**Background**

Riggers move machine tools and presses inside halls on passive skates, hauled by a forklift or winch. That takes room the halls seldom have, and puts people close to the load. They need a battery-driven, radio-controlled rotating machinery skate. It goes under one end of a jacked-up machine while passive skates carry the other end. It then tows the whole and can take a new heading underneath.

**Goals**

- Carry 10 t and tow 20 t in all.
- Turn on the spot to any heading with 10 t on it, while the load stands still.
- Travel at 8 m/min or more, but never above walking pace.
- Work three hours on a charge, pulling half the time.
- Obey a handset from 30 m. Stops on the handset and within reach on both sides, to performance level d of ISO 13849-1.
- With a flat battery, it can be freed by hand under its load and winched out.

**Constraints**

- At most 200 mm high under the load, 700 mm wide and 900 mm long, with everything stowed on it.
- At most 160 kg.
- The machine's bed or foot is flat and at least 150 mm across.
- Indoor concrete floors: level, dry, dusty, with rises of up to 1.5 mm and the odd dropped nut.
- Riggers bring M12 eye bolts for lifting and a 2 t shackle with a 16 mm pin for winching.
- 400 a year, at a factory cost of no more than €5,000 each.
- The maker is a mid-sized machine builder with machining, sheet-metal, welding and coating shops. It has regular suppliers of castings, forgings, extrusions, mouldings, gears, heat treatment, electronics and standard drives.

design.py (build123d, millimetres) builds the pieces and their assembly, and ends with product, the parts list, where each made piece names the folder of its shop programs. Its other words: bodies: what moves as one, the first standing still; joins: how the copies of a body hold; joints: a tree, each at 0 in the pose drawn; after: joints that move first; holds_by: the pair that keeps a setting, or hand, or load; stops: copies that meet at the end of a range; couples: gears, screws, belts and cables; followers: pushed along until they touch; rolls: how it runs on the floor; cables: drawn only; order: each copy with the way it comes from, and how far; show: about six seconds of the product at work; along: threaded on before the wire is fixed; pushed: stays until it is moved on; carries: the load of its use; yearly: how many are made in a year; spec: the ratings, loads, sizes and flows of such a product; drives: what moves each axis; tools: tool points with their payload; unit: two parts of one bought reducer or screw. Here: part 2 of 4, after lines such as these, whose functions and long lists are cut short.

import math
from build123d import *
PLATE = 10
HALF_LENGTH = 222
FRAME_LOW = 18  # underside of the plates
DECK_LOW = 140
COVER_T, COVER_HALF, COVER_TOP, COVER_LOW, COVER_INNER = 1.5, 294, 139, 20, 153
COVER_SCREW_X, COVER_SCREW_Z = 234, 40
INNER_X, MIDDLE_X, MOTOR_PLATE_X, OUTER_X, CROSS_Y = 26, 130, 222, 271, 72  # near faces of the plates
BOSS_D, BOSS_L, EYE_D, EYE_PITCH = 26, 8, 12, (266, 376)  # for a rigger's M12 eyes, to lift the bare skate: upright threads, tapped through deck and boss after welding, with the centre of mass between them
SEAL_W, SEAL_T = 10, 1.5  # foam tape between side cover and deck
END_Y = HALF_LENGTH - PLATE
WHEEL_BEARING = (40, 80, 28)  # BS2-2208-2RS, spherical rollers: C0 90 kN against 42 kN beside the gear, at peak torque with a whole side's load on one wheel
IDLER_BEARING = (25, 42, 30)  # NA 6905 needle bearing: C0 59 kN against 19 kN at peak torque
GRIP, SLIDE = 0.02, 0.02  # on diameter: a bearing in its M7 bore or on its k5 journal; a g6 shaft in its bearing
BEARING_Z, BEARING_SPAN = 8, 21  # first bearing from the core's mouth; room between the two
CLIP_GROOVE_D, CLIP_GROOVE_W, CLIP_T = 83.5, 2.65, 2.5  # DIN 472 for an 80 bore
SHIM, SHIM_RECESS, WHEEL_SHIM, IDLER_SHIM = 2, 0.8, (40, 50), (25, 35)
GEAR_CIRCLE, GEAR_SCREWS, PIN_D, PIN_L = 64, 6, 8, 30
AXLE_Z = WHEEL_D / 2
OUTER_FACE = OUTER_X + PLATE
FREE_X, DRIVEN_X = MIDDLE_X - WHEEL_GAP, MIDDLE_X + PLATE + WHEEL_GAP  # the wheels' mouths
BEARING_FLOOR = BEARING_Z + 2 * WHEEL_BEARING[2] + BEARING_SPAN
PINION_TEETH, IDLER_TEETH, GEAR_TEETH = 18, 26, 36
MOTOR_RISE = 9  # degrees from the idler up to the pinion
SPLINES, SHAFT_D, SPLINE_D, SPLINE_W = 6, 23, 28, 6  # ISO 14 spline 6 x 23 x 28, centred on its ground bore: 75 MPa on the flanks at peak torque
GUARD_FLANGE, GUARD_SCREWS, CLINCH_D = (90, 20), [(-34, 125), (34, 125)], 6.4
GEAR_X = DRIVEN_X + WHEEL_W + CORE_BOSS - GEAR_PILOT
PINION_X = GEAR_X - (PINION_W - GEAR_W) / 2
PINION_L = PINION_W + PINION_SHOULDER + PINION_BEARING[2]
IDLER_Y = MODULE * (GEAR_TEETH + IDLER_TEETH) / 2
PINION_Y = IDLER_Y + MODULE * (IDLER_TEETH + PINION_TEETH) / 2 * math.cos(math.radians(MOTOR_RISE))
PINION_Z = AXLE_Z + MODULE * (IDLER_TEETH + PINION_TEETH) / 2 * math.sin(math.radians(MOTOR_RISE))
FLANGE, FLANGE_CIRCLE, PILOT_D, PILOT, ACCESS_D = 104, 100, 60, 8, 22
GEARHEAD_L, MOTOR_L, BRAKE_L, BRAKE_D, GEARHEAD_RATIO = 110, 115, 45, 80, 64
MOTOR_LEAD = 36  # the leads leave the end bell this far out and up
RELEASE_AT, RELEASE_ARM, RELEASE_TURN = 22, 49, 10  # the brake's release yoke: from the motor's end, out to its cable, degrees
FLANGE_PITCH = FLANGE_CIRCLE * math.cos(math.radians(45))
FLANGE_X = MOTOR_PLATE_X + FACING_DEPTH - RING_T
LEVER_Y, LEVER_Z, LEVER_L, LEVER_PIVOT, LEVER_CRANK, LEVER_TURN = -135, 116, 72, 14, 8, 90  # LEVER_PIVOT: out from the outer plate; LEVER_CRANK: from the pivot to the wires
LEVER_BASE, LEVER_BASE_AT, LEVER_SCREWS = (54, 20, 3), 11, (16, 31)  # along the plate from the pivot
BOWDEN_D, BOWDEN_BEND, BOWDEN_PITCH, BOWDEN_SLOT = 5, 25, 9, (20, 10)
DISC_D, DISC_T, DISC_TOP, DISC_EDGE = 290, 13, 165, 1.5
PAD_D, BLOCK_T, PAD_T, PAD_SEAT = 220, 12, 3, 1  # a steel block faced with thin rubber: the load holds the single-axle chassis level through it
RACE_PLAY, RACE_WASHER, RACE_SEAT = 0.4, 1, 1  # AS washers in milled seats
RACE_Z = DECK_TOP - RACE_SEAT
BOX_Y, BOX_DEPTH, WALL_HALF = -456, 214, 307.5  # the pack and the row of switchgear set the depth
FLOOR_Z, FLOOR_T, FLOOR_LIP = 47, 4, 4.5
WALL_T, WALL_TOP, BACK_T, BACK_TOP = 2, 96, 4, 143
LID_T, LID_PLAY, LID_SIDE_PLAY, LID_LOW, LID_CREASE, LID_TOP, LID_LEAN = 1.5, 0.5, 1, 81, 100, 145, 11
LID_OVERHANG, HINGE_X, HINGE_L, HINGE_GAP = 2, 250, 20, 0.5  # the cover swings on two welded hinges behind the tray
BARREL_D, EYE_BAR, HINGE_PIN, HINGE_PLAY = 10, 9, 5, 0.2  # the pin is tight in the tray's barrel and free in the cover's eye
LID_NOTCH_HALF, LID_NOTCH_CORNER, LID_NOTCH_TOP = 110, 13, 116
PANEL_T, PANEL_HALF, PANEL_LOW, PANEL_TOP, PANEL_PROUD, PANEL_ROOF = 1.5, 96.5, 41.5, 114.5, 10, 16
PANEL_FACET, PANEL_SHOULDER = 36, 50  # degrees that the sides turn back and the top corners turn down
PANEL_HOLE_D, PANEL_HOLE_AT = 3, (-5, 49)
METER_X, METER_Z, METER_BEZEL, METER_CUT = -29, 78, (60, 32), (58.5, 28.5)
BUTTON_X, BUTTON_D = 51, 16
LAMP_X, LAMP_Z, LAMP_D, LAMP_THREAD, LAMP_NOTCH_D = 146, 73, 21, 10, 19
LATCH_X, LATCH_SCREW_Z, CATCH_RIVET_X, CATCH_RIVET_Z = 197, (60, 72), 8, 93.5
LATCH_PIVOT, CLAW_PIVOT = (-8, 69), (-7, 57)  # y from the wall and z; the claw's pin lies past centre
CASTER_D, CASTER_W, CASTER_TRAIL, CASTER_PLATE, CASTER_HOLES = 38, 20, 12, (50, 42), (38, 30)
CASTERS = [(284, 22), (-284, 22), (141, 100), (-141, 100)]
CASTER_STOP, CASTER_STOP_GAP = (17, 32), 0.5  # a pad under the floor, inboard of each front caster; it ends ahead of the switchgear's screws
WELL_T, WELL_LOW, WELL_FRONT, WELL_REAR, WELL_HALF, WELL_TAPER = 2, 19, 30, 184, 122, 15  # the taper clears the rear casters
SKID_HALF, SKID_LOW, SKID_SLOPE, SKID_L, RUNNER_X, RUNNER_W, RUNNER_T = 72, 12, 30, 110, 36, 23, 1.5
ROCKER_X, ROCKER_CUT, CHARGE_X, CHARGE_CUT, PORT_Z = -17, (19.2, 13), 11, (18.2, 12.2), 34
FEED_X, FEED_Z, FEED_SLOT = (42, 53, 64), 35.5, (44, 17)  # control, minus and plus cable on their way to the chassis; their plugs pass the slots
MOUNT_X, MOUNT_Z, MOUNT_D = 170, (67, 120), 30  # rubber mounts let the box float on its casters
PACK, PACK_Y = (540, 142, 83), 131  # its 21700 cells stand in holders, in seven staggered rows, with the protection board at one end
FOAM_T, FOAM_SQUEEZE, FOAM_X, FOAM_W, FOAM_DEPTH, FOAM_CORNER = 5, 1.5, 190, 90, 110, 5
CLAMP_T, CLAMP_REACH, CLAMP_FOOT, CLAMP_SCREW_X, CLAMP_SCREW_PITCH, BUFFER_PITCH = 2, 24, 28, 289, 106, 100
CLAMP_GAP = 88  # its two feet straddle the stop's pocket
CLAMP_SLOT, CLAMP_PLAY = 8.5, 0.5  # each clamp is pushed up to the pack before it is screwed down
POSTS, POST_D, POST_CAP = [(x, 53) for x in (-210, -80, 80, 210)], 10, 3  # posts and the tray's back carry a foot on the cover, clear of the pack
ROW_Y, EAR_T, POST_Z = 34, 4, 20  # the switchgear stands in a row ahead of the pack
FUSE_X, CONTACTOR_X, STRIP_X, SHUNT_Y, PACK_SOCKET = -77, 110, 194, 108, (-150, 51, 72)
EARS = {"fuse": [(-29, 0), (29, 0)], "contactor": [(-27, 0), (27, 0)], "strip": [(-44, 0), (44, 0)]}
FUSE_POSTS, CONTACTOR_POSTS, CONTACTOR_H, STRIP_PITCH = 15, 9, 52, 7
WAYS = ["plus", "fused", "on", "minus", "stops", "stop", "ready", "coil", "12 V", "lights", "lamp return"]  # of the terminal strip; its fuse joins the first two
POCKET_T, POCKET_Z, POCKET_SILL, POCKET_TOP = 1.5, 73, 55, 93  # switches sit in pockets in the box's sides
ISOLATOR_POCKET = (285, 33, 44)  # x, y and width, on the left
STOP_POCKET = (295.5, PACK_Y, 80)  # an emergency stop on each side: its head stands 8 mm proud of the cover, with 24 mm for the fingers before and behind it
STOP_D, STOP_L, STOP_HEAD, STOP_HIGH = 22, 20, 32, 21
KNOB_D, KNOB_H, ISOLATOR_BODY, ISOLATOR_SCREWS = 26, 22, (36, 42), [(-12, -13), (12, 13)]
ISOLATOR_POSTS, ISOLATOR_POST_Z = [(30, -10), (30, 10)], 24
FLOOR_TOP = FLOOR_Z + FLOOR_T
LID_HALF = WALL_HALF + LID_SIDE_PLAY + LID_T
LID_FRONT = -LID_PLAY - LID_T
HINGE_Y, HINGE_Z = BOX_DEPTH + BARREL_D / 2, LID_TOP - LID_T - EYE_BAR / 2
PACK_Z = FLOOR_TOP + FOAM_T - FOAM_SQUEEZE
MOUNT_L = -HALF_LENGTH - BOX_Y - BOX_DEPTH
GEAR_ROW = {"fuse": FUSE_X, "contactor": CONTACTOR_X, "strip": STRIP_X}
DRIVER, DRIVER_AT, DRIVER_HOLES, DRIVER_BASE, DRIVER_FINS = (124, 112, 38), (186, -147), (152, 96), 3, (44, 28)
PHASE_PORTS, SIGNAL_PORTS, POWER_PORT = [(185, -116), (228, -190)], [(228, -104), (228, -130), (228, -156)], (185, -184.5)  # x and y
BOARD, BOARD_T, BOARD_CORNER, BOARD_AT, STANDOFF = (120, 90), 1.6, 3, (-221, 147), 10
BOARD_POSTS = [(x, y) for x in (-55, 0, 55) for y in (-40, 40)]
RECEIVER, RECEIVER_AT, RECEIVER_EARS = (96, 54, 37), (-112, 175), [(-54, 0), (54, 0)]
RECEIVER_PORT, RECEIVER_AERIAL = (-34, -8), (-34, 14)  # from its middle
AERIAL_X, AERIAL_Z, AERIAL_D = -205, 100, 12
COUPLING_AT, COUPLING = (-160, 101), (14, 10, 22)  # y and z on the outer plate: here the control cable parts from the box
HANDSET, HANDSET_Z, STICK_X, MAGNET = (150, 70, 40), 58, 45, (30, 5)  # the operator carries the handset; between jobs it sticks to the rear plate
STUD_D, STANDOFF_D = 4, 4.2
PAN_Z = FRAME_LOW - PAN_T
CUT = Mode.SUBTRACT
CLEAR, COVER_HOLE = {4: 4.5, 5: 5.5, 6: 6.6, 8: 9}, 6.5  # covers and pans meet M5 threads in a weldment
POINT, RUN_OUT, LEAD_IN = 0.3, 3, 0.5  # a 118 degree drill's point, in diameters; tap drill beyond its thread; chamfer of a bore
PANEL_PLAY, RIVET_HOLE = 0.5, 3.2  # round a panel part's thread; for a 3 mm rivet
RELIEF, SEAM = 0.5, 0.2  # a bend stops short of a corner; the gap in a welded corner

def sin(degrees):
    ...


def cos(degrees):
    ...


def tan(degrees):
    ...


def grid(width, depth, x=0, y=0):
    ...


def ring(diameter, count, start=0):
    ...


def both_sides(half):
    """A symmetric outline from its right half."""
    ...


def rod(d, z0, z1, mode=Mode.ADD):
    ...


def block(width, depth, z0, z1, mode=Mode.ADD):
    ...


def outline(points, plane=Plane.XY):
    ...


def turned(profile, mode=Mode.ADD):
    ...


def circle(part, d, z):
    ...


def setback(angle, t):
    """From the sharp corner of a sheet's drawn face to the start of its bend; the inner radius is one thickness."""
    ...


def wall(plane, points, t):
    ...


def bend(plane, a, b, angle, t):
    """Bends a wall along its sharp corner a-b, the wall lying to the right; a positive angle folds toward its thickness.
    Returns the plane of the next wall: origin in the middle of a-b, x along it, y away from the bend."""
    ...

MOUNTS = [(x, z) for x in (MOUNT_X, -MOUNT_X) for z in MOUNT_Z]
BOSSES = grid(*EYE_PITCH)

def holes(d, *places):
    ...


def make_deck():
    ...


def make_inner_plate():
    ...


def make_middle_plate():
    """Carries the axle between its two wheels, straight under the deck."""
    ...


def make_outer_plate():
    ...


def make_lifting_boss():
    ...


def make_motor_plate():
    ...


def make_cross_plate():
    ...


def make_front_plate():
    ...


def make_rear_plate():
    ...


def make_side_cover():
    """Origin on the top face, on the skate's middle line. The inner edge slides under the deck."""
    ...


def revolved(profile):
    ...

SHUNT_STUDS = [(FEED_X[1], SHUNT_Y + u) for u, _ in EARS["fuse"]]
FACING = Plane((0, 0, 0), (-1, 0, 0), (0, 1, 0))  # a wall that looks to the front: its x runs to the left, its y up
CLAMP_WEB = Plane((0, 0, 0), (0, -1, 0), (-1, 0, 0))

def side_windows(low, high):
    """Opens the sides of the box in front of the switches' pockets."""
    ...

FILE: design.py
def make_tray_wall():
    t, back, window = WALL_T, setback(90, WALL_T), PANEL_HALF - 4
    with BuildPart() as part:
        wall(FACING, both_sides([(WALL_HALF - back, FLOOR_TOP), (WALL_HALF - back, WALL_TOP), (window, WALL_TOP), (window, FLOOR_TOP + 10)]), t)
        for s in (1, -1):
            ends = [(s * WALL_HALF, WALL_TOP), (s * WALL_HALF, FLOOR_TOP)][::s]
            wall(bend(FACING, *ends, 90, t), both_sides([((WALL_TOP - FLOOR_TOP) / 2, back), ((WALL_TOP - FLOOR_TOP) / 2, BOX_DEPTH - BACK_T)]), t)
        with BuildSketch(FACING):
            for s in (1, -1):
                with Locations((s * LAMP_X, LAMP_Z)):
                    Circle((LAMP_THREAD + PANEL_PLAY) / 2)
                with Locations(*((s * LATCH_X, z) for z in LATCH_SCREW_Z)):
                    Circle(CLEAR[4] / 2)
                with Locations((s * LATCH_X, WALL_TOP)):  # room for the catch's rivets
                    RectangleRounded(26, 14, 2)
        extrude(amount=t, mode=CUT)
        side_windows(POCKET_SILL, WALL_TOP + 10)
    return part.part


def pocket(sizes, *bores):
    """Origin on the switch's axis, on the face toward the box; z points out of the box, y up. Cheeks and roof are welded to floor and wall."""
    t, back, depth = POCKET_T, setback(90, POCKET_T), WALL_HALF - WALL_T - sizes[0]
    half, low, high = sizes[2] / 2 + t, FLOOR_TOP - POCKET_Z, WALL_TOP - POCKET_Z
    side, roof = (high - back - RELIEF - low) / 2, half - back - RELIEF
    with BuildPart() as part:
        wall(Plane.XY, both_sides([(half - back, low), (half - back, high - back)]), t)
        wall(bend(Plane.XY, (-roof, high), (roof, high), 90, t), both_sides([(roof, back), (roof, depth)]), t)
        for s in (1, -1):
            wall(bend(Plane.XY, *[(s * half, low + 2 * side), (s * half, low)][::s], 90, t), both_sides([(side, back), (side, depth)]), t)
        for d, place in bores:
            with Locations(place):
                rod(d, 0, t, CUT)
    return part.part


def make_stop_pocket():
    return pocket(STOP_POCKET, (STOP_D + PANEL_PLAY, (0, 0)))


def make_isolator_pocket():
    return pocket(ISOLATOR_POCKET, (KNOB_D + PANEL_PLAY, (0, 0)), *((CLEAR[4], at) for at in ISOLATOR_SCREWS))


POST_L = LID_TOP - LID_T - POST_CAP - FLOOR_TOP


def make_cover_post():
    with BuildPart() as part:
        rod(POST_D, 0, POST_L)
    return part.part


def make_tray_back():
    top = WALL_HALF - (BACK_TOP - LID_CREASE) * tan(LID_LEAN)
    with BuildPart() as part:
        with BuildSketch():
            Polygon(*both_sides([(WALL_HALF, FLOOR_TOP), (WALL_HALF, LID_CREASE), (top, BACK_TOP)]), align=None)
            holes(CLEAR[8], *MOUNTS)
        extrude(amount=BACK_T)
    return part.part


def make_centre_panel():
    """Origin on its front face. The sides turn back to the tray's wall; the roof turns down over them."""
    t, side, roof, shoulder = PANEL_T, setback(PANEL_FACET, PANEL_T), setback(90, PANEL_T), setback(PANEL_SHOULDER, PANEL_T)
    facet = (PANEL_PROUD - t * cos(PANEL_FACET)) / sin(PANEL_FACET)
    facet_top = lambda u: PANEL_TOP - t / cos(PANEL_SHOULDER) - SEAM - u * cos(PANEL_FACET) * tan(PANEL_SHOULDER)
    side_top, roof_half, wing = facet_top(side) - RELIEF, PANEL_HALF - shoulder - RELIEF, facet * cos(PANEL_FACET) / cos(PANEL_SHOULDER)
    with BuildPart() as part:
        wall(FACING, both_sides([(PANEL_HALF - side, PANEL_LOW), (PANEL_HALF - side, side_top), (roof_half, PANEL_TOP - roof)]), t)
        top = bend(FACING, (-roof_half, PANEL_TOP), (roof_half, PANEL_TOP), 90, t)
        wall(top, both_sides([(roof_half, roof), (PANEL_HALF - shoulder, roof + RELIEF), (PANEL_HALF - shoulder, PANEL_ROOF)]), t)
        for s in (1, -1):
            middle = (side_top + PANEL_LOW) / 2
            plane = bend(FACING, *[(s * PANEL_HALF, side_top), (s * PANEL_HALF, PANEL_LOW)][::s], PANEL_FACET, t)
            wall(plane, [(s * (middle - z), u) for z, u in ((PANEL_LOW, side), (FLOOR_Z, facet), (facet_top(facet), facet), (side_top, side))], t)
            middle = (PANEL_ROOF + roof + RELIEF) / 2
            plane = bend(top, *[(s * PANEL_HALF, PANEL_ROOF), (s * PANEL_HALF, roof + RELIEF)][::s], PANEL_SHOULDER, t)
            front = lambda v: v * cos(PANEL_SHOULDER) * tan(PANEL_FACET)
            wall(plane, [(s * (middle - y), v) for y, v in ((front(shoulder), shoulder), (front(wing), wing), (PANEL_ROOF, wing), (PANEL_ROOF, shoulder))], t)
        with BuildSketch(FACING):
            with Locations((-METER_X, METER_Z)):
                Rectangle(*METER_CUT)
            with Locations((-BUTTON_X, METER_Z)):
                Circle((BUTTON_D + PANEL_PLAY) / 2)
            with Locations((-PANEL_HOLE_AT[0], PANEL_HOLE_AT[1])):
                Circle(PANEL_HOLE_D / 2)
        extrude(amount=t, mode=CUT)
    return part.part


def make_box_cover():
    """Front and sides lean in above a crease; two tabs at the rear reach over the hinges' eyes."""
    # The corners are welded and ground; they are drawn as open seams, as are those of well and centre panel
    t, fold = LID_T, 90 - LID_LEAN
    edge, crease = setback(fold, t), setback(LID_LEAN, t)
    slope, lean, skirt = (LID_TOP - LID_CREASE) / cos(LID_LEAN), (LID_TOP - LID_CREASE) * tan(LID_LEAN), LID_CREASE - LID_LOW
    half, front, rear = LID_HALF - lean, LID_FRONT + lean, BOX_DEPTH + LID_OVERHANG
    out = lambda v: v * sin(LID_LEAN)
    top = Plane((0, 0, LID_TOP), (-1, 0, 0), (0, 0, -1))
    with BuildPart() as part:
        tab = [(HINGE_X + HINGE_L, rear), (HINGE_X + HINGE_L, HINGE_Y + 2), (HINGE_X, HINGE_Y + 2), (HINGE_X, rear)]
        wall(top, both_sides([(half - edge, front + edge), (half - edge, rear), *tab]), t)

        face = bend(top, (half - edge - RELIEF, front), (edge + RELIEF - half, front), fold, t)
        notch = (LID_TOP - LID_NOTCH_TOP) / cos(LID_LEAN)
        wall(face, both_sides([(half + out(edge), edge), (LID_HALF, slope - crease), (LID_NOTCH_HALF, slope - crease), (LID_NOTCH_HALF - LID_NOTCH_CORNER, notch)]), t)
        for ends in ((LID_NOTCH_HALF, LID_HALF), (-LID_HALF, -LID_NOTCH_HALF)):
            plane = bend(face, (ends[0], slope), (ends[1], slope), LID_LEAN, t)
            wall(plane, both_sides([((ends[1] - ends[0]) / 2, crease), ((ends[1] - ends[0]) / 2, skirt)]), t)

        for s in (1, -1):
            span = [(s * half, rear), (s * half, front + edge + RELIEF)]
            face, middle = bend(top, *span[::s], fold, t), (span[0][1] + span[1][1]) / 2
            nose = LID_FRONT + t + SEAM
            wall(face, [(s * (middle - y), v) for y, v in ((rear, edge), (rear, slope - crease), (nose, slope - crease), (nose + lean - out(edge), edge))], t)
            plane = bend(face, *[(s * (middle - rear), slope), (s * (middle - nose), slope)][::s], LID_LEAN, t)
            wall(plane, both_sides([((rear - nose) / 2, crease), ((rear - nose) / 2, skirt)]), t)

        side_windows(LID_LOW - 10, POCKET_TOP)
        with BuildSketch(FACING.offset(LID_FRONT)):
            for s in (1, -1):
                with Locations((s * LAMP_X, LID_LOW - 0.5)):
                    Circle(LAMP_NOTCH_D / 2)
                with Locations(*((s * LATCH_X + x, CATCH_RIVET_Z) for x in (-CATCH_RIVET_X, CATCH_RIVET_X))):
                    Circle(RIVET_HOLE / 2)
        extrude(amount=t, mode=CUT)
    return part.part


def make_hinge_barrel():
    return revolved([(HINGE_PIN, 0), (BARREL_D, 0), (BARREL_D, HINGE_L), (HINGE_PIN, HINGE_L)])


def make_hinge_eye():
    return revolved([(HINGE_PIN + HINGE_PLAY, 0), (EYE_BAR, 0), (EYE_BAR, HINGE_L), (HINGE_PIN + HINGE_PLAY, HINGE_L)])


def make_well():
    """Wiring well under the tray, with the light switch and the charge socket in its front."""
    t, back, high = WELL_T, setback(90, WELL_T), FLOOR_Z - WELL_LOW
    base, length = Plane.XY.offset(WELL_LOW), (WELL_REAR - WELL_FRONT) / cos(WELL_TAPER)
    half = lambda y, inset=0: WELL_HALF - (y - WELL_FRONT) * tan(WELL_TAPER) - inset / cos(WELL_TAPER)
    with BuildPart() as part:
        wall(base, both_sides([(half(y, back), y) for y in (WELL_FRONT + back, WELL_REAR - back)]), t)
        for y, s, short in ((WELL_FRONT, 1, 12), (WELL_REAR, -1, 2)):  # the front bend is short, for the punch to pass between the sides
            x, full = half(y + s * back, back) - short, half(y + s * t, t + SEAM)
            wall(bend(base, (s * x, y), (-s * x, y), 90, t), both_sides([(x, back), (full, back + RELIEF), (full, high)]), t)
        for s in (1, -1):
            inset = back + 4
            ends = [(s * half(y), y) for y in (WELL_REAR - inset * cos(WELL_TAPER), WELL_FRONT + inset * cos(WELL_TAPER))]
            wall(bend(base, *ends[::s], 90, t), both_sides([(length / 2 - inset, back), (length / 2 - 1, back + 2), (length / 2 - 1, high)]), t)
        with BuildSketch(FACING.offset(WELL_FRONT)):
            for x, cut in ((ROCKER_X, ROCKER_CUT), (CHARGE_X, CHARGE_CUT)):
                with Locations((-x, PORT_Z)):
                    Rectangle(*cut)
        extrude(amount=t, mode=CUT)
        with BuildSketch(FACING.offset(WELL_REAR)):
            with Locations((-FEED_X[1], FEED_Z)):
                SlotOverall(*FEED_SLOT)
        extrude(amount=-t, mode=CUT)
        with Locations(*SHUNT_STUDS):
            rod(STUD_D, WELL_LOW, WELL_LOW + t, CUT)
    return part.part


def make_skid():
    """Origin in the middle of its underside."""
    t, back = WELL_T, setback(SKID_SLOPE, WELL_T)
    wing = (WELL_LOW - SKID_LOW - t * cos(SKID_SLOPE)) / sin(SKID_SLOPE)
    with BuildPart() as part:
        wall(Plane.XY, grid(2 * (SKID_HALF - back), SKID_L), t)
        for s in (1, -1):
            plane = bend(Plane.XY, (s * SKID_HALF, s * SKID_L / 2), (s * SKID_HALF, -s * SKID_L / 2), SKID_SLOPE, t)
            wall(plane, both_sides([(SKID_L / 2, back), (SKID_L / 2, wing)]), t)
    return part.part


def make_runner():
    with BuildPart() as part:
        with BuildSketch():
            RectangleRounded(RUNNER_W, SKID_L, 3)
        extrude(amount=RUNNER_T)
    return part.part


def make_caster_stop():
    with BuildPart() as part:
        with BuildSketch():
            RectangleRounded(*CASTER_STOP, 3)
        extrude(amount=FLOOR_T)
    return part.part


def make_pack_clamp():
    """Caps one end of the pack and presses it into the foam. Origin on the tray's floor, on the outside of the web."""
    t, back = CLAMP_T, setback(90, CLAMP_T)
    high, half = PACK_Z + PACK[2] + t - FLOOR_TOP, PACK[1] / 2 + t + CLAMP_PLAY
    web, short = CLAMP_WEB, half - back - 2
    foot = (short - CLAMP_GAP / 2) / 2
    with BuildPart() as part:
        wall(web, both_sides([(half - back, back), (half - back, high - back)]), t)
        wall(bend(web, (-short, high), (short, high), 90, t), both_sides([(short, back), (short, CLAMP_REACH)]), t)
        for s in (1, -1):
            wall(bend(web, *[(s * short, t), (s * CLAMP_GAP / 2, t)][::s], -90, t), both_sides([(foot, t), (foot, CLAMP_FOOT)]), t)
            plane = bend(web, *[(s * half, high - 10), (s * half, 10)][::s], 90, t)
            wall(plane, both_sides([(high / 2 - 10, back), (high / 2 - 10, 14)]), t)
        with BuildSketch():
            with Locations(*((CLAMP_SCREW_X - PACK[0] / 2 - t, s * CLAMP_SCREW_PITCH / 2) for s in (1, -1))):
                SlotOverall(CLAMP_SLOT, CLEAR[4])
        extrude(amount=t, mode=CUT)
    return part.part


def make_foam_pad():
    with BuildPart() as part:
        with BuildSketch():
            RectangleRounded(FOAM_W, FOAM_DEPTH, FOAM_CORNER)
        extrude(amount=FOAM_T)
    return part.part


def make_control_board():
    with BuildPart() as part:
        with BuildSketch():
            RectangleRounded(*BOARD, BOARD_CORNER)
            holes(3.2, *BOARD_POSTS)
        extrude(amount=BOARD_T)
    return part.part


# ---------------------------------------------------------------- Bought: fasteners and bearings


def hexagon(flats, z0, z1, mode=Mode.ADD):
    extrude(outline(ring(flats / cos(30), 6), Plane.XY.offset(z0)), z1 - z0, dir=(0, 0, 1), mode=mode)


def shank(d, length, top=0):
    turned([(0, -length), (d, -length, min(0.12 * d, 0.6)), (d, top), (0, top)])


def make_cap_screw(d, length):
    head, key = {4: (7, 3), 8: (13, 6)}[d]
    with BuildPart() as part:
        shank(d, length)
        turned([(0, 0), (head, 0), (head, d, d / 10), (0, d)])
        hexagon(key, 0.45 * d, d, CUT)
    return part.part


def make_button_screw(d, length):
    head, high, key = {5: (9.5, 2.75, 3), 8: (14, 4.4, 5)}[d]
    with BuildPart() as part:
        shank(d, length)
        with BuildSketch(Plane.XZ):
            with BuildLine():
                Polyline((0.2 * head, high), (0, high), (0, 0), (head / 2, 0), (head / 2, 0.15 * high))
                RadiusArc((head / 2, 0.15 * high), (0.2 * head, high), -0.6 * head)
            make_face()
        revolve(axis=Axis.Z)
        hexagon(key, 0.4 * high, high, CUT)
    return part.part


def make_pan_screw(d, length):
    head, high = {3: (5.6, 2.4), 4: (8, 3.1), 5: (9.5, 3.7)}[d]
    with BuildPart() as part:
        shank(d, length)
        turned([(0, 0), (head, 0), (head, high, 0.4 * high), (0, high)])
        block(0.5 * head, 0.2 * d, 0.4 * high, high, CUT)
        block(0.2 * d, 0.5 * head, 0.4 * high, high, CUT)
    return part.part


def make_countersunk_screw(d, length):
    with BuildPart() as part:
        shank(d, length)
        turned([(0, -0.62 * d), (d, -0.62 * d), (2.24 * d, 0), (0, 0)])
        hexagon({6: 4, 8: 5}[d], -0.44 * d, 0, CUT)
    return part.part


def make_bolt(d, length, flats, high):
    with BuildPart() as part:
        shank(d, length)
        hexagon(flats, 0, high)
    return part.part


def make_nut(d, flats, high):
    with BuildPart() as part:
        hexagon(flats, 0, high)
        rod(d, 0, high, CUT)
    return part.part


def make_washer(bore, outside, t):
    return revolved([(bore, 0), (outside, 0), (outside, t), (bore, t)])


def make_stud():
    return revolved([(0, 0), (STUD_D, 0), (STUD_D, 10, 0.5), (0, 10)])


def make_standoff():
    return revolved([(3, 0), (STANDOFF_D, 0), (STANDOFF_D, STANDOFF), (3, STANDOFF)])


def make_rivet():
    return revolved([(0, -4.8), (5.3, -4.8, 1.2), (5.3, -3), (3, -3), (3, 0), (5.3, 0), (5.3, 1.8, 1.2), (0, 1.8)])


def make_spring_pin(d, length):
    return revolved([(0.6 * d, 0), (d, 0, 0.1 * d), (d, length, 0.1 * d), (0.6 * d, length)])


def make_clinch_nut():
    return revolved([(5, -0.9), (CLINCH_D, -0.9), (CLINCH_D, 0), (8.7, 0), (8.7, 2), (5, 2)])


def make_shim(size):
    return make_washer(size[0] + 0.1, size[1], SHIM)


def make_circlip():
    with BuildPart() as part:
        with BuildSketch():
            Circle(CLIP_GROOVE_D / 2)
            holes(72, (1.5, 0))
            with Locations((CLIP_GROOVE_D / 2 - 6, 0)):
                Rectangle(8, 22)
                Rectangle(20, 9, mode=CUT)
            holes(3, (CLIP_GROOVE_D / 2 - 6, 8), (CLIP_GROOVE_D / 2 - 6, -8))
        extrude(amount=CLIP_T)
    return part.part


def ball_track(d, w):
    """Half section of a bearing's balls or rollers where they reach into the inner ring, from a shoulder of diameter d."""
    return [(d, 0.7 * w), (d - 2, 0.7 * w - 1), (d - 2, 0.3 * w + 1), (d, 0.3 * w)]


def make_inner_ring(bearing, shoulder, groove=True):
    d, _, w = bearing
    return revolved([(d, 0, 0.6), (shoulder, 0), *(ball_track(shoulder, w)[::-1] if groove else []), (shoulder, w), (d, w, 0.6)])


def make_outer_ring(bearing, shoulder):
    """With its balls or rollers and both seals, which lie 0.3 under the faces."""
    d, w, land, bore = bearing[1], bearing[2], 0.85 * bearing[1], shoulder + 0.2
    return revolved([(bore, 0.3), (land, 0.3), (land, 0), (d, 0, 0.6), (d, w, 0.6), (land, w), (land, w - 0.3), (bore, w - 0.3), *ball_track(bore, w)])


NEEDLE_RACE = 30


def make_needle_ring():
    """Outer ring with its needles."""
    _, d, w = IDLER_BEARING
    return revolved([(NEEDLE_RACE + 0.1, 2), (NEEDLE_RACE + 2, 2), (NEEDLE_RACE + 2, 0), (d, 0, 0.3), (d, w, 0.3), (NEEDLE_RACE + 2, w), (NEEDLE_RACE + 2, w - 2), (NEEDLE_RACE + 0.1, w - 2)])


def make_thrust_cage(race, needles):
    bore, outside, roller = race
    with BuildPart() as part:
        turned([(bore, 0.4), (outside, 0.4), (outside, roller - 0.4), (bore, roller - 0.4)])
        with Locations((0, 0, roller / 2)):
            with PolarLocations((bore + outside) / 4, needles):
                Cylinder(roller / 2, 0.35 * (outside - bore), rotation=(0, 90, 0))
    return part.part


def make_mount_stud():
    with BuildPart() as part:
        shank(8, PLATE)
        rod(MOUNT_D, 0, 2)
    return part.part

def make_mount_rubber():
    return revolved([(0, 2), (MOUNT_D, 2), (MOUNT_D - 3, 5), (MOUNT_D - 3, MOUNT_L - 5), (MOUNT_D, MOUNT_L - 2), (15, MOUNT_L - 2), (15, MOUNT_L - 10), (0, MOUNT_L - 10)])


def make_mount_nut():
    return revolved([(8, MOUNT_L - 10), (15, MOUNT_L - 10), (15, MOUNT_L - 2), (MOUNT_D, MOUNT_L - 2), (MOUNT_D, MOUNT_L), (8, MOUNT_L)])


def make_grommet(hole, bore, t):
    return revolved([(bore, -2), (hole + 4, -2, 0.8), (hole + 4, 0), (hole, 0), (hole, t), (hole + 4, t), (hole + 4, t + 2, 0.8), (bore, t + 2)])


FEED_CABLES = (6.5, 6.3, 6.3)


def make_cable_entry(t):
    """Split grommet: it is laid round the three cables and grips them when it is pushed into its slot."""
    with BuildPart() as part:
        for more, z0, z1 in ((4, -2, 0), (0, 0, t), (4, t, t + 2)):
            with BuildSketch(Plane.XY.offset(z0)):
                SlotOverall(FEED_SLOT[0] + more, FEED_SLOT[1] + more)
                for x, d in zip(FEED_X, FEED_CABLES):
                    holes(d, (x - FEED_X[1], 0))
            extrude(amount=z1 - z0)
    return part.part


def make_seal_strip():
    with BuildPart() as part:
        block(SEAL_W, 2 * HALF_LENGTH, 0, SEAL_T)
    return part.part


def make_buffer(d, high):
    return revolved([(0, -high), (d - 2, -high), (d, 0), (0, 0)])


# ---------------------------------------------------------------- Bought: gearmotor. Origin on the flange, on the motor's axis; the shaft points to +z.

MOTOR_END = -GEARHEAD_L - MOTOR_L
STATOR_Z = (MOTOR_END + 18, -GEARHEAD_L - 18)


SHAFT_SHOULDER, CARRIER_D, CARRIER_Z = PINION_X - FLANGE_X, 35, -58
SHAFT_TIP = SHAFT_SHOULDER + PINION_L - 1


def make_gearhead():
    with BuildPart() as part:
        for top, thick in ((0, 22), (14 - GEARHEAD_L, 14)):
            with BuildSketch(Plane.XY.offset(top)):
                RectangleRounded(FLANGE, FLANGE, 9)
            extrude(amount=-thick)
        rod(FLANGE - 4, -GEARHEAD_L, 0)
        rod(PILOT_D - 0.04, 0, PILOT)
        rod(13, -GEARHEAD_L, CARRIER_Z, CUT)
        rod(CARRIER_D + 0.2, CARRIER_Z, PILOT, CUT)
        chamfer(circle(part, PILOT_D - 0.04, PILOT), LEAD_IN)
        with Locations(*grid(FLANGE_PITCH, FLANGE_PITCH)):
            rod(8, -20, 0, CUT)
    return part.part


def make_output_shaft():
    with BuildPart() as part:
        with BuildSketch(Plane.XY.offset(SHAFT_SHOULDER)):
            with PolarLocations(0, SPLINES // 2, angular_range=180):
                Rectangle(SPLINE_D, SPLINE_W)
            Circle((SHAFT_D - SLIDE) / 2)
        extrude(amount=SHAFT_TIP - SHAFT_SHOULDER)
        turned([(0, SHAFT_SHOULDER), (SPLINE_D - 0.02, SHAFT_SHOULDER), (SPLINE_D - 0.02, SHAFT_TIP, 1.5), (0, SHAFT_TIP)], Mode.INTERSECT)
        rod(CARRIER_D, CARRIER_Z + 0.2, SHAFT_SHOULDER)
        rod(13, CARRIER_Z, CARRIER_Z + 20, CUT)
        rod(8, SHAFT_TIP - 19, SHAFT_TIP, CUT)
    return part.part


def make_motor_housing():
    with BuildPart() as part:
        with BuildSketch(Plane.XY.offset(MOTOR_END), Plane.XY.offset(STATOR_Z[1] + 4)):
            RectangleRounded(FLANGE, FLANGE, 14)
        extrude(amount=14)
        with BuildSketch(Plane.XY.offset(MOTOR_END)):
            Circle(46)
            with PolarLocations(48, 24):  # cooling fins
                Rectangle(7, 3)
        extrude(amount=MOTOR_L)
        rod(84, STATOR_Z[0] - 4, STATOR_Z[1] + 4, CUT)
        rod(15.2, MOTOR_END, -GEARHEAD_L, CUT)
        for x, d in ((MOTOR_LEAD, 17), (-MOTOR_LEAD, 11)):  # glands of the phase and Hall leads
            with Locations((x, MOTOR_LEAD)):
                rod(d, MOTOR_END - 10, MOTOR_END)
    return part.part


def make_stator():
    with BuildPart() as part:
        with BuildSketch(Plane.XY.offset(STATOR_Z[0])):
            Circle(42)
            holes(47, (0, 0))
            with PolarLocations(30, 12):
                Rectangle(14, 2, mode=CUT)
        extrude(amount=STATOR_Z[1] - STATOR_Z[0])
    return part.part


def make_rotor():
    with BuildPart() as part:
        rod(15, MOTOR_END - BRAKE_L + 10, -GEARHEAD_L - 0.2)
        rod(12, -GEARHEAD_L - 1, CARRIER_Z + 19.5)
        rod(46, STATOR_Z[0] + 6, STATOR_Z[1] - 6)
        rod(64, MOTOR_END - 10, MOTOR_END - 4)  # brake disc
    return part.part


def make_brake():
    with BuildPart() as part:
        turned([(0, MOTOR_END - BRAKE_L), (BRAKE_D, MOTOR_END - BRAKE_L, 3), (BRAKE_D, MOTOR_END), (0, MOTOR_END)])
        rod(66, MOTOR_END - 10.3, MOTOR_END, CUT)
        rod(16, MOTOR_END - BRAKE_L + 9, MOTOR_END, CUT)
        with Locations((-20, 10)):
            rod(9, MOTOR_END - BRAKE_L - 6, MOTOR_END - BRAKE_L)
        with Locations((0, RELEASE_ARM - 4)):  # the cable's abutment
            block(12, 20, MOTOR_END - BRAKE_L, MOTOR_END - BRAKE_L + 4)
        with Locations((0, RELEASE_ARM)):
            rod(8, MOTOR_END - BRAKE_L - 8, MOTOR_END - BRAKE_L)
            rod(BOWDEN_D + 0.2, MOTOR_END - BRAKE_L - 8, MOTOR_END - BRAKE_L + 4, CUT)
        with Locations((-16, BRAKE_D / 2 - 1)):  # the switch that the yoke opens
            block(16, 10, MOTOR_END - BRAKE_L + 2, MOTOR_END - BRAKE_L + 9)
        with Locations(Plane.YZ.shift_origin((0, 0, MOTOR_END - RELEASE_AT))):  # the release's pivots
            for z in (BRAKE_D / 2 - 1, -BRAKE_D / 2 - 3):
                rod(5, z, z + 4)
    return part.part


def make_brake_lever():
    """Pulled by its cable, it lifts the brake, and the skate can be pushed or winched; the brake's springs bring it back."""
    z, r = MOTOR_END - RELEASE_AT, BRAKE_D / 2 + 1.5
    with BuildPart() as part:
        with BuildSketch(Plane.XY.offset(z - 5)):
            Circle(r + 2)
            holes(2 * r, (0, 0))
            with Locations((0, -6)):
                Rectangle(2 * BRAKE_D, BRAKE_D, align=(Align.CENTER, Align.MIN), mode=Mode.INTERSECT)
            with Locations((0, r + 1)):
                Rectangle(10, 12, align=(Align.CENTER, Align.MIN))
        extrude(amount=10)
        with Locations(Plane.YZ.shift_origin((0, 0, z))):
            rod(5.1, -BRAKE_D, BRAKE_D, CUT)
    return part.part


# ---------------------------------------------------------------- Bought: brake release lever. Origin under its pivot, on the outer plate; +z outward, the handle toward -x.

LEVER_CHEEK, LEVER_HUB, LEVER_W, FERRULE_L = 16, 10, 14, 18
FERRULES = [(-LEVER_CRANK, s * BOWDEN_PITCH / 2) for s in (1, -1)]
LEVER_PLANE = Plane.XZ * Pos(0, LEVER_PIVOT)


def make_release_base():
    with BuildPart() as part:
        with BuildSketch():
            with Locations((LEVER_BASE_AT, 0)):
                RectangleRounded(*LEVER_BASE[:2], 3)
            holes(CLEAR[5], *((u, 0) for u in LEVER_SCREWS))
        extrude(amount=LEVER_BASE[2])
        with BuildSketch(Plane.XZ.offset(LEVER_W / 2 + 0.2), Plane.XZ.offset(-LEVER_W / 2 - 2.2)):
            Rectangle(LEVER_CHEEK, LEVER_PIVOT, align=(Align.CENTER, Align.MIN))
            with Locations((0, LEVER_PIVOT)):
                Circle(LEVER_CHEEK / 2)
        extrude(amount=2)
        with Locations(LEVER_PLANE):
            rod(5, -LEVER_W / 2 - 1, LEVER_W / 2 + 1)
        with Locations(*FERRULES):
            rod(8, -FERRULE_L, 0)
            rod(BOWDEN_D + 0.2, -FERRULE_L, LEVER_BASE[2], CUT)
    return part.part


def make_release_lever():
    """It lies along the skirt while the brakes are on. Swung out, it stays in its detent, and stands out where it is seen."""
    with BuildPart() as part:
        with BuildSketch(Plane.XZ):
            with Locations((0, LEVER_PIVOT)):
                Circle(LEVER_HUB / 2)
            top = LEVER_PIVOT + LEVER_CHEEK / 2
            Polygon((0, top), (20 - LEVER_L, top), (-LEVER_L, top + 6), (-LEVER_L, top + 2), (20 - LEVER_L, top - 4), (-2 * LEVER_CRANK, LEVER_PIVOT), (0, LEVER_PIVOT), align=None)
            holes(5.1, (0, LEVER_PIVOT))
        extrude(amount=LEVER_W / 2, both=True)
    return part.part


# ---------------------------------------------------------------- Bought: casters, origin on the floor under the swivel

CROWN_Z = CASTER_D + 2


def make_caster_plate():
    with BuildPart() as part:
        with BuildSketch(Plane.XY.offset(FLOOR_Z)):
            RectangleRounded(*CASTER_PLATE, 5)
            holes(CLEAR[4], *grid(*CASTER_HOLES))
        extrude(amount=-2)
        turned([(0, CROWN_Z - 1.3), (11, CROWN_Z - 1.3), (11, CROWN_Z - 0.1), (8, CROWN_Z - 0.1), (8, CROWN_Z + 2.6), (33, CROWN_Z + 2.6, 1), (33, FLOOR_Z - 2), (0, FLOOR_Z - 2)])
    return part.part


def make_caster_fork():
    inside, axle = CASTER_W / 2 + 1, (-CASTER_TRAIL, CASTER_D / 2)
    with BuildPart() as part:
        turned([(8.2, CROWN_Z), (35, CROWN_Z), (35, CROWN_Z + 2.5, 1), (8.2, CROWN_Z + 2.5)])
        with BuildSketch(Plane.YZ.offset(inside), Plane.YZ.offset(-inside - 2)):
            Polygon((-13, CROWN_Z + 1), (axle[0] - 6, axle[1]), (axle[0] + 5, axle[1] - 3.3), (12, CROWN_Z - 5), (12, CROWN_Z + 1), align=None)
            with Locations(axle):
                Circle(6)
        extrude(amount=2)
        with Locations(Plane.YZ.shift_origin((0, *axle))):
            rod(5, -inside, inside)
            for z in (inside + 2, -inside - 3.5):
                rod(7, z, z + 1.5)
    return part.part


def make_caster_hub():
    return revolved([(5.2, -CASTER_W / 2 - 0.7), (26, -CASTER_W / 2 - 0.7, 0.7), (26, CASTER_W / 2 + 0.7, 0.7), (5.2, CASTER_W / 2 + 0.7)])


def make_caster_tyre():
    with BuildPart() as part:
        rod(CASTER_D, -CASTER_W / 2, CASTER_W / 2)
        fillet(part.edges().filter_by(GeomType.CIRCLE), 4)
        rod(26, -CASTER_W / 2, CASTER_W / 2, CUT)
    return part.part


# ---------------------------------------------------------------- Bought: draw latch, origin on the floor under the tray's wall


def side_view(points, x0, x1, mode=Mode.ADD):
    extrude(outline(points, Plane.YZ.offset(x0)), x1 - x0, dir=(1, 0, 0), mode=mode)


def cross_pin(d, at, half, mode=Mode.ADD):
    with Locations(Plane.YZ.offset(0).shift_origin((0, *at))):
        rod(d, -half, half, mode)


def make_latch_base():
    with BuildPart() as part:
        side_view([(0, 54), (-4, 54), (-4, 63), (-4.2, 63), (-4.2, 78), (0, 78)], -10.5, 10.5)
        for x in (-10.5, 8.5):
            side_view([(-4, 63), (-10.5, 66), (-10.5, 72), (-4, 75)], x, x + 2)
        cross_pin(3, LATCH_PIVOT, 15)
        with Locations(*(FACING.shift_origin((0, 0, z)) for z in LATCH_SCREW_Z)):
            rod(4, -5, 0, CUT)
    return part.part


def make_latch_lever():
    with BuildPart() as part:
        for x in (-13.5, 11):
            side_view([(-4.5, 72), (-9, 73), (-12, 70), (-14, 50), (-11.5, 43), (-3, 43), (-3, 52)], x, x + 2.5)
        side_view([(-13.5, 48.5), (-10.5, 48.5), (-8, 42), (-8, 28), (-10, 28), (-10.5, 41)], -12, 12)
        cross_pin(3.05, LATCH_PIVOT, 15, CUT)
        cross_pin(3, CLAW_PIVOT, 12)
    return part.part


def make_latch_claw():
    with BuildPart() as part:
        side_view([(-5.6, 86), (-5.6, 89.5), (-10.8, 89.5), (-12.8, 87.5), (-12.8, 77.5), (-13.8, 75), (-13.8, 63), (-14.5, 61), (-14.5, 55), (-11, 52.5), (-6, 53), (-4.5, 55), (-4.5, 59),
                   (-6.5, 60.5), (-12.3, 62), (-12.3, 74.5), (-11.3, 77), (-11.3, 87), (-10.2, 88.1), (-7.75, 88.1), (-7.15, 86)], -10.5, 10.5)
        cross_pin(3.1, CLAW_PIVOT, 12, CUT)
    return part.part


def make_latch_catch():
    y = LID_FRONT
    with BuildPart() as part:
        with BuildSketch(FACING.offset(y)):
            with Locations((0, CATCH_RIVET_Z - 2.5)):
                RectangleRounded(23, 13, 3)
            holes(RIVET_HOLE, (-CATCH_RIVET_X, CATCH_RIVET_Z), (CATCH_RIVET_X, CATCH_RIVET_Z))
        extrude(amount=-1.5)
        side_view([(y - 1, 84.5), (-9, 84.5), (-9, 87.5), (-8.5, 88), (-7.75, 88), (-7, 85.5), (y - 1, 85.5)], -8.5, 8.5)
    return part.part


# ---------------------------------------------------------------- Bought: panel parts, origin on the panel's face, +z outward


def barbs(width, depth, t):
    """Two sprung tabs that snap behind a panel of thickness t."""
    for s in (1, -1):
        extrude(outline([(s * width / 2, -t), (s * (width / 2 + 0.8), -t), (s * width / 2, -t - 5)], Plane.XZ), depth / 2, both=True)


LCD, LCD_AT, KEYS_Y, METER_KEYS = (40, 9), (1, -1), -9, [(0.5, 5, 4.5), (6.5, 5, 3.5), (15, 7, 4.5), (21, 3, 2.5)]  # keys: x, width, height


def make_meter():
    keypad = make_meter_keypad()
    with BuildPart() as part:
        with BuildSketch():
            RectangleRounded(*METER_BEZEL, 3)
        extrude(amount=2.5)
        chamfer(part.edges().group_by(Axis.Z)[-1], 0.8)
        block(METER_CUT[0] - 0.3, METER_CUT[1] - 0.3, -20, 0)
        barbs(METER_CUT[0] - 0.3, 10, PANEL_T)
        with Locations(LCD_AT):
            block(*LCD, 2, 2.5, CUT)
            block(LCD[0] + 2, LCD[1] + 1, 0, 2, CUT)
        add(keypad, mode=CUT)
    return part.part


def make_meter_display():
    with BuildPart() as part:
        with Locations(LCD_AT):
            block(LCD[0] + 2, LCD[1] + 1, 0, 2)
    return part.part


def make_meter_keypad():
    with BuildPart() as part:
        with Locations((10, KEYS_Y)):
            block(28, 6, 0.5, 1.5)
        with BuildSketch(Plane.XY.offset(1.5)):
            for x, width, high in METER_KEYS:
                with Locations((x, KEYS_Y)):
                    SlotOverall(width, high)
        extrude(amount=1.6)
    return part.part


def make_power_button():
    return revolved([(0, -26), (13, -26), (13, -18), (BUTTON_D, -18), (BUTTON_D, 0), (18, 0), (18, 2, 1), (13, 2), (13, 1), (11.5, 1), (11.5, 2.2, 0.4), (0, 2.2)])


def make_lamp_body():
    return revolved([(0, -14), (LAMP_THREAD, -14), (LAMP_THREAD, 0), (LAMP_D, 0), (LAMP_D, 9, 0.5), (19, 9), (19, 3), (0, 3)])


def make_lamp_reflector():
    return revolved([(0, 3), (19, 3), (19, 10, 0.6), (14, 10), (14, 9), (16, 9), (16, 8), (14, 8), (8, 5), (5, 5), (4, 6), (0, 6)])


def make_lamp_lens():
    with BuildPart() as part:
        with BuildSketch(Plane.XZ):
            with BuildLine():
                Polyline((0, 12), (0, 8), (8, 8), (8, 9), (7, 9), (7, 10))
                RadiusArc((7, 10), (0, 12), -13.25)
            make_face()
        revolve(axis=Axis.Z)
    return part.part


def snap_in(cut, bezel, depth):
    block(*bezel, 0, 2)
    block(cut[0] - 0.2, cut[1] - 0.2, -depth, 0)
    barbs(cut[0] - 0.2, 6, WELL_T)


def make_light_switch():
    with BuildPart() as part:
        snap_in(ROCKER_CUT, (21, 15), 13)
        extrude(outline([(-8, 2), (8, 2), (8, 5), (0, 3), (-8, 2.5)], Plane.XZ), 5, both=True)
    return part.part


def make_charge_socket():
    with BuildPart() as part:
        snap_in(CHARGE_CUT, (20, 15), 10)
        block(18, 13, 2, 4)  # dust cap
    return part.part


def make_stop_switch():
    return revolved([(0, -STOP_L), (21, -STOP_L), (21, -STOP_L / 2), (STOP_D, -STOP_L / 2), (STOP_D, 0), (35, 0), (35, 1.5), (29, 1.5), (29, 6), (0, 6)])


def make_stop_head():
    with BuildPart() as part:
        turned([(0, 6), (20, 6), (20, STOP_HIGH - 10), (STOP_HEAD, STOP_HIGH - 10), (STOP_HEAD, STOP_HIGH), (0, STOP_HIGH)])
        fillet(part.edges().filter_by(GeomType.CIRCLE).sort_by(Axis.Z)[-1], 4)
    return part.part


def make_handset():
    """Two hold-to-run sticks, one for each side's drive."""
    stick = revolved([(0, 0), (34, 0), (14, 10), (8, 10), (8, 24), (14, 24, 1), (14, 40, 3), (0, 40)])
    with BuildPart() as part:
        with BuildSketch():
            RectangleRounded(*HANDSET[:2], 14)
        extrude(amount=HANDSET[2])
        fillet(part.edges().group_by(Axis.Z)[-1], 4)
        with Locations(*((x, 0, HANDSET[2]) for x in (-STICK_X, STICK_X))):
            add(stick)
    return part.part


def make_handset_stop():
    return revolved([(0, 0), (16, 0), (16, 8), (28, 8), (28, 16, 4), (0, 16)])


def make_receiver():
    """The handset's own receiver. Its two stop relays watch each other, and open at the handset's stop or when the signal is lost."""
    with BuildPart() as part:
        with BuildSketch():
            RectangleRounded(*RECEIVER[:2], 5)
        extrude(amount=RECEIVER[2])
        with BuildSketch():
            SlotOverall(2 * RECEIVER_EARS[1][0] + 12, 16)
            holes(CLEAR[4], *RECEIVER_EARS)
        extrude(amount=EAR_T)
        for d, at in ((12, RECEIVER_PORT), (6.3, RECEIVER_AERIAL)):
            with Locations(at):
                rod(d, RECEIVER[2], RECEIVER[2] + 8)
    return part.part


def make_magnet():
    with BuildPart() as part:
        rod(MAGNET[0], 0, MAGNET[1])
    return part.part


def make_aerial():
    return revolved([(0, -20), (AERIAL_D, -20), (AERIAL_D, 0), (40, 0), (38, 14, 4), (0, 14)])


# ---------------------------------------------------------------- Bought: battery and switchgear, origin in the middle of the underside

PLUG_NOSE, PLUG_L, PLUG_POLES = (18, 8, 8), 22, 11


def make_battery_pack():
    x, y, z = PACK_SOCKET[0], PACK_SOCKET[1] - PACK_Y, PACK_SOCKET[2] - PACK_Z
    with BuildPart() as part:
        block(*PACK[:2], 0, PACK[2])
        fillet(part.edges(), 4)
        with Locations((x, y + 2)):  # the power socket looks up
            block(28, 18, z - 14, z)
        with Locations((x, y)):
            block(*PLUG_NOSE[:2], z - PLUG_NOSE[2], z, CUT)
    return part.part


def make_power_plug():
    with BuildPart() as part:
        block(PLUG_NOSE[0] + 0.04, PLUG_NOSE[1] + 0.04, -PLUG_NOSE[2], 0)  # the contacts grip
        with BuildSketch():
            RectangleRounded(22, 11, 3)
        extrude(amount=PLUG_L)
    return part.part


def foot(name, width, depth):
    with BuildSketch() as sketch:
        RectangleRounded(width, depth, 3)
        holes(CLEAR[4], *EARS[name])
    extrude(sketch.sketch, EAR_T)


def posts(high, *places):
    """Terminal posts, tapped M5."""
    with Locations(*places):
        rod(11, EAR_T, high)
        rod(5, high - 8, high, CUT)


def make_fuse():
    with BuildPart() as part:
        foot("fuse", 68, 20)
        block(2 * FUSE_POSTS, 10, POST_Z - 1.5, POST_Z - 0.5)
        block(14, 12, POST_Z - 5, POST_Z + 3)
        posts(POST_Z, (-FUSE_POSTS, 0), (FUSE_POSTS, 0))
    return part.part


SHUNT_POST = 12


def make_shunt():
    with BuildPart() as part:
        foot("fuse", 68, 20)
        block(2 * FUSE_POSTS, 10, SHUNT_POST - 4, SHUNT_POST - 1)
        posts(SHUNT_POST, (-FUSE_POSTS, 0), (FUSE_POSTS, 0))
    return part.part


KNOB_STEM = [(0, 0), (8, 0), (8, -4), (12, -4), (12, -10), (0, -10)]


def make_isolator():
    """Origin on the knob's axis, on the face that meets the pocket; the body lies toward +x."""
    side, depth = ISOLATOR_BODY
    stem = revolved([(d and d + 0.1, z) for d, z in KNOB_STEM])
    with BuildPart() as part:
        with Locations((depth / 2, 0)):
            block(depth, side, -side / 2, side / 2)
        add(stem, rotation=(0, -90, 0), mode=CUT)
        posts(ISOLATOR_POST_Z, *ISOLATOR_POSTS)
        with Locations(*((0, -u, v) for u, v in ISOLATOR_SCREWS)):
            Cylinder(2, 20, rotation=(0, 90, 0), mode=CUT)
    return part.part


def make_isolator_knob():
    with BuildPart() as part:
        rod(KNOB_D, 0, POCKET_T + 3)
        turned(KNOB_STEM)
        with BuildSketch():
            SlotOverall(KNOB_D - 1, 7, rotation=90)
        extrude(amount=POCKET_T + KNOB_H)
    return part.part


RESISTOR_RING = 0.5


def make_precharge_resistor():
    """Sits on the contactor's output post, and fills the driver's capacitors from the ready rail. Its diode keeps the link from feeding that rail."""
    with BuildPart() as part:
        with BuildSketch():
            with Locations((7, 0)):
                SlotOverall(24, 10)
            holes(5.3, (0, 0))
        extrude(amount=RESISTOR_RING)
        with Locations((20, -CONTACTOR_POSTS)):
            block(9, 36, 0, 9)
    return part.part


def make_contactor():
    with BuildPart() as part:
        foot("contactor", 64, 20)
        turned([(0, 0), (37, 0), (37, CONTACTOR_H - 2, 1.5), (0, CONTACTOR_H - 2)])
        posts(CONTACTOR_H, (0, -CONTACTOR_POSTS), (0, CONTACTOR_POSTS))
    return part.part


def make_terminal_strip():
    with BuildPart() as part:
        foot("strip", 98, 20)
        with GridLocations(STRIP_PITCH, 0, len(WAYS), 1):
            block(STRIP_PITCH - 0.6, 18, EAR_T, POST_Z)
    return part.part


def make_cable_lug():
    """The ring lies on z = 0; the barrel points to +x."""
    with BuildPart() as part:
        with BuildSketch():
            with Locations((3, 0)):
                SlotOverall(17, 11)
            holes(5.3, (0, 0))
        extrude(amount=1.5)
        with Locations(Plane.YZ.shift_origin((0, 0, 3.5))):
            rod(8, 8, 18)
    return part.part


def on_top(port):
    return port[0] - DRIVER_AT[0], port[1] - DRIVER_AT[1]


def make_motor_driver():
    width, depth, high = DRIVER
    with BuildPart() as part:
        with BuildSketch():
            RectangleRounded(DRIVER_HOLES[0] + 10, depth, 3)
            holes(CLEAR[4], *grid(*DRIVER_HOLES))
        extrude(amount=DRIVER_BASE)
        block(width, depth, DRIVER_BASE, high)
        with Locations(((DRIVER_FINS[0] - width) / 2, 0)):
            with GridLocations(0, 9, 1, 13):  # cooling fins
                block(DRIVER_FINS[0], 3, high, high + DRIVER_FINS[1])
        for d, ports in ((18, PHASE_PORTS), (12, SIGNAL_PORTS)):
            with Locations(*map(on_top, ports)):
                rod(d, high, high + 8)
        with Locations(on_top(POWER_PORT)):
            block(14, 26, high, high + 6)
            block(PLUG_NOSE[1], PLUG_NOSE[0], high + 6 - PLUG_NOSE[2], high + 6, CUT)
    return part.part


def make_coupling_socket():
    """Origin in its mouth, which looks to +z."""
    with BuildPart() as part:
        block(*COUPLING[:2], -COUPLING[2], 0)
        block(COUPLING[0] - 3, COUPLING[1] - 3, -8, 0, CUT)
    return part.part


def make_coupling_plug():
    with BuildPart() as part:
        block(COUPLING[0] - 2.96, COUPLING[1] - 2.96, -8, 0)  # the contacts grip
        block(COUPLING[0] - 1, COUPLING[1] - 1, 0, COUPLING[2] / 2)
    return part.part


ROUND_PLUG_L = 28


def make_round_plug(thread, d):
    return revolved([(thread, 0), (d, 0, 0.5), (d, 11, 0.5), (d - 2, 11), (d - 2, 22), (d - 7, ROUND_PLUG_L), (0, ROUND_PLUG_L), (0, 8), (thread, 8)])


# ---------------------------------------------------------------- Places

SIDES = [Location(), Rot(0, 0, 180)]  # right, left
BOX = Pos(0, BOX_Y, 0)
UNDER = Rot(180, 0, 0)


def across(x, y=0, z=AXLE_Z, turn=0):
    """Places on the right and the left side, with z pointing outward."""
    return [side * Location(Plane.YZ.offset(x)) * Pos(y, z) * Rot(0, 0, turn) for side in SIDES]


def forward(x, y, z):
    return Location(Plane((x, y, z), (1, 0, 0), (0, -1, 0)))


def rearward(x, y, z):
    return Location(Plane((x, y, z), (-1, 0, 0), (0, 1, 0)))


def on_driver(port, up=0):
    return Pos(*port, FRAME_LOW + DRIVER[2] + up)


def sideways(s, sizes):
    """On the axis of a pocket in the box's right (1) or left (-1) side, with z pointing outward."""
    return BOX * Location(Plane((s * sizes[0], sizes[1], POCKET_Z), (0, s, 0), (s, 0, 0)))


IDLER_TURN = 180 / IDLER_TEETH
PINION_TURN = MOTOR_RISE + 180 + (MOTOR_RISE - IDLER_TURN) * IDLER_TEETH / PINION_TEETH - 180 / PINION_TEETH
DRIVEN_WHEELS, FREE_WHEELS = across(DRIVEN_X), [at * UNDER for at in across(FREE_X)]
WHEELS = [at for pair in zip(DRIVEN_WHEELS, FREE_WHEELS) for at in pair]
WHEEL_BEARINGS = [at * Pos(0, 0, z) for at in WHEELS for z in (BEARING_FLOOR - WHEEL_BEARING[2], BEARING_Z)]
IDLERS = across(GEAR_X, IDLER_Y, AXLE_Z, IDLER_TURN)
PINIONS = across(PINION_X, PINION_Y, PINION_Z, PINION_TURN)
MOTORS = across(FLANGE_X, PINION_Y, PINION_Z)
LEVER = across(OUTER_FACE, LEVER_Y, LEVER_Z)[0]
BOX_MOUNTS = [forward(x, -HALF_LENGTH, z) for x, z in MOUNTS]
SWIVELS = [BOX * Pos(x, y) for x, y in CASTERS]
CASTER_WHEELS = [at * Pos(0, -CASTER_TRAIL, CASTER_D / 2) * Rot(0, 90, 0) for at in SWIVELS]
HINGES = [BOX * Location(Plane((s * HINGE_X, HINGE_Y, HINGE_Z), (0, s, 0), (s, 0, 0))) for s in (1, -1)]
LATCHES = [BOX * Pos(s * LATCH_X, 0) for s in (1, -1)]
LAMPS = [BOX * forward(s * LAMP_X, 0, LAMP_Z) for s in (1, -1)]
METER = BOX * forward(METER_X, -PANEL_PROUD, METER_Z)
BUTTON = BOX * forward(BUTTON_X, -PANEL_PROUD, METER_Z)
CLAMPS = [BOX * Pos(0, PACK_Y, FLOOR_TOP) * side * Pos(PACK[0] / 2 + CLAMP_T, 0) for side in SIDES]
ROW = {name: BOX * Pos(x, ROW_Y, FLOOR_TOP) for name, x in GEAR_ROW.items()}
SHUNT = BOX * Pos(FEED_X[1], SHUNT_Y, WELL_LOW + WELL_T) * Rot(0, 0, 90)
ISOLATOR, KNOB = BOX * Pos(-ISOLATOR_POCKET[0], ISOLATOR_POCKET[1], POCKET_Z), sideways(-1, ISOLATOR_POCKET)
STOPS = [sideways(s, STOP_POCKET) * Pos(0, 0, POCKET_T) for s in (1, -1)]
LUGS = [*(ISOLATOR * Pos(*at, ISOLATOR_POST_Z) for at in ISOLATOR_POSTS[::-1]),
        *(at * Pos(s * FUSE_POSTS, 0, z) * Rot(0, 0, 90 - 90 * s) for at, z in ((ROW["fuse"], POST_Z), (SHUNT, SHUNT_POST)) for s in (-1, 1)),
        *(ROW["contactor"] * Pos(0, s * CONTACTOR_POSTS, CONTACTOR_H) * Rot(0, 0, 180) for s in (-1, 1))]
TERMINALS = [at * Pos(0, 0, 1.5 + RESISTOR_RING * (at == LUGS[-1])) for at in LUGS]
RESISTOR = ROW["contactor"] * Pos(0, CONTACTOR_POSTS, CONTACTOR_H + 1.5)
PACK_PLUG, DRIVER_PLUG = BOX * Pos(*PACK_SOCKET), on_driver(POWER_PORT, 6) * Rot(0, 0, 90)
CONTROL_PLUG = forward(OUTER_X - COUPLING[0] / 2, *COUPLING_AT)
AERIAL = rearward(AERIAL_X, HALF_LENGTH, AERIAL_Z)
RADIO = Pos(*RECEIVER_AT, FRAME_LOW)
RADIO_PLUG = RADIO * Pos(*RECEIVER_PORT, RECEIVER[2])
PARKED = rearward(0, HALF_LENGTH + MAGNET[1], HANDSET_Z)
ON_BOARD = Pos(*BOARD_AT) * Rot(0, 0, -90)
BLOCK_TOP = DISC_TOP - PAD_SEAT + BLOCK_T
BOARD_Z = PAN_Z + STANDOFF

if __name__ == "__main__":
    def each(piece, places):
        return [at * piece for at in places]

    def lifted(places, *heights):
        return [at * Pos(0, 0, z) for at in places for z in heights]

    def spread(places, points, z=0):
        return [at * Pos(x, y, z) for at in places for x, y in points]

    crosswise = lambda y: [side * Location(Plane.XZ.offset(-y)) for side in SIDES]
    screw_m5, nut_m4, stud, spring_pin = make_button_screw(5, 10), make_nut(4, 7, 3.2), make_stud(), make_spring_pin(PIN_D, PIN_L)
    cover_screws = (-END_Y - PLATE / 2, END_Y + PLATE / 2)
    cover_tops = spread(SIDES, [(COVER_SCREW_X, y) for y in cover_screws], COVER_TOP)
    washers = lambda race: each(make_washer(*race[:2], RACE_WASHER), lifted([Location()], RACE_Z, RACE_Z + RACE_WASHER + race[2]))
    assembly = Compound(children=[
        Pos(0, 0, DECK_LOW) * make_deck(),  # Deck-1
        *each(make_cross_plate(), crosswise(CROSS_Y + PLATE)),  # Cross plate
        *each(make_inner_plate(), across(INNER_X, 0, 0)),  # Inner plate
        *each(make_middle_plate(), across(MIDDLE_X, 0, 0)),  # Middle plate
        *each(make_motor_plate(), across(MOTOR_PLATE_X, 0, 0)),  # Motor plate
        *each(make_outer_plate(), across(OUTER_X, 0, 0)),  # Outer plate
        *each(make_lifting_boss(), spread([Location()], BOSSES, DECK_LOW - BOSS_L)),  # Lifting boss
        crosswise(HALF_LENGTH)[0] * make_rear_plate(),  # Rear plate-1
        crosswise(HALF_LENGTH)[1] * make_front_plate(),  # Front plate-1
        *each(make_side_cover(), lifted(SIDES, COVER_TOP)),  # Side cover
        *each(make_seal_strip(), spread(SIDES, [(COVER_INNER + SEAL_W / 2, 0)], COVER_TOP)),  # Seal strip
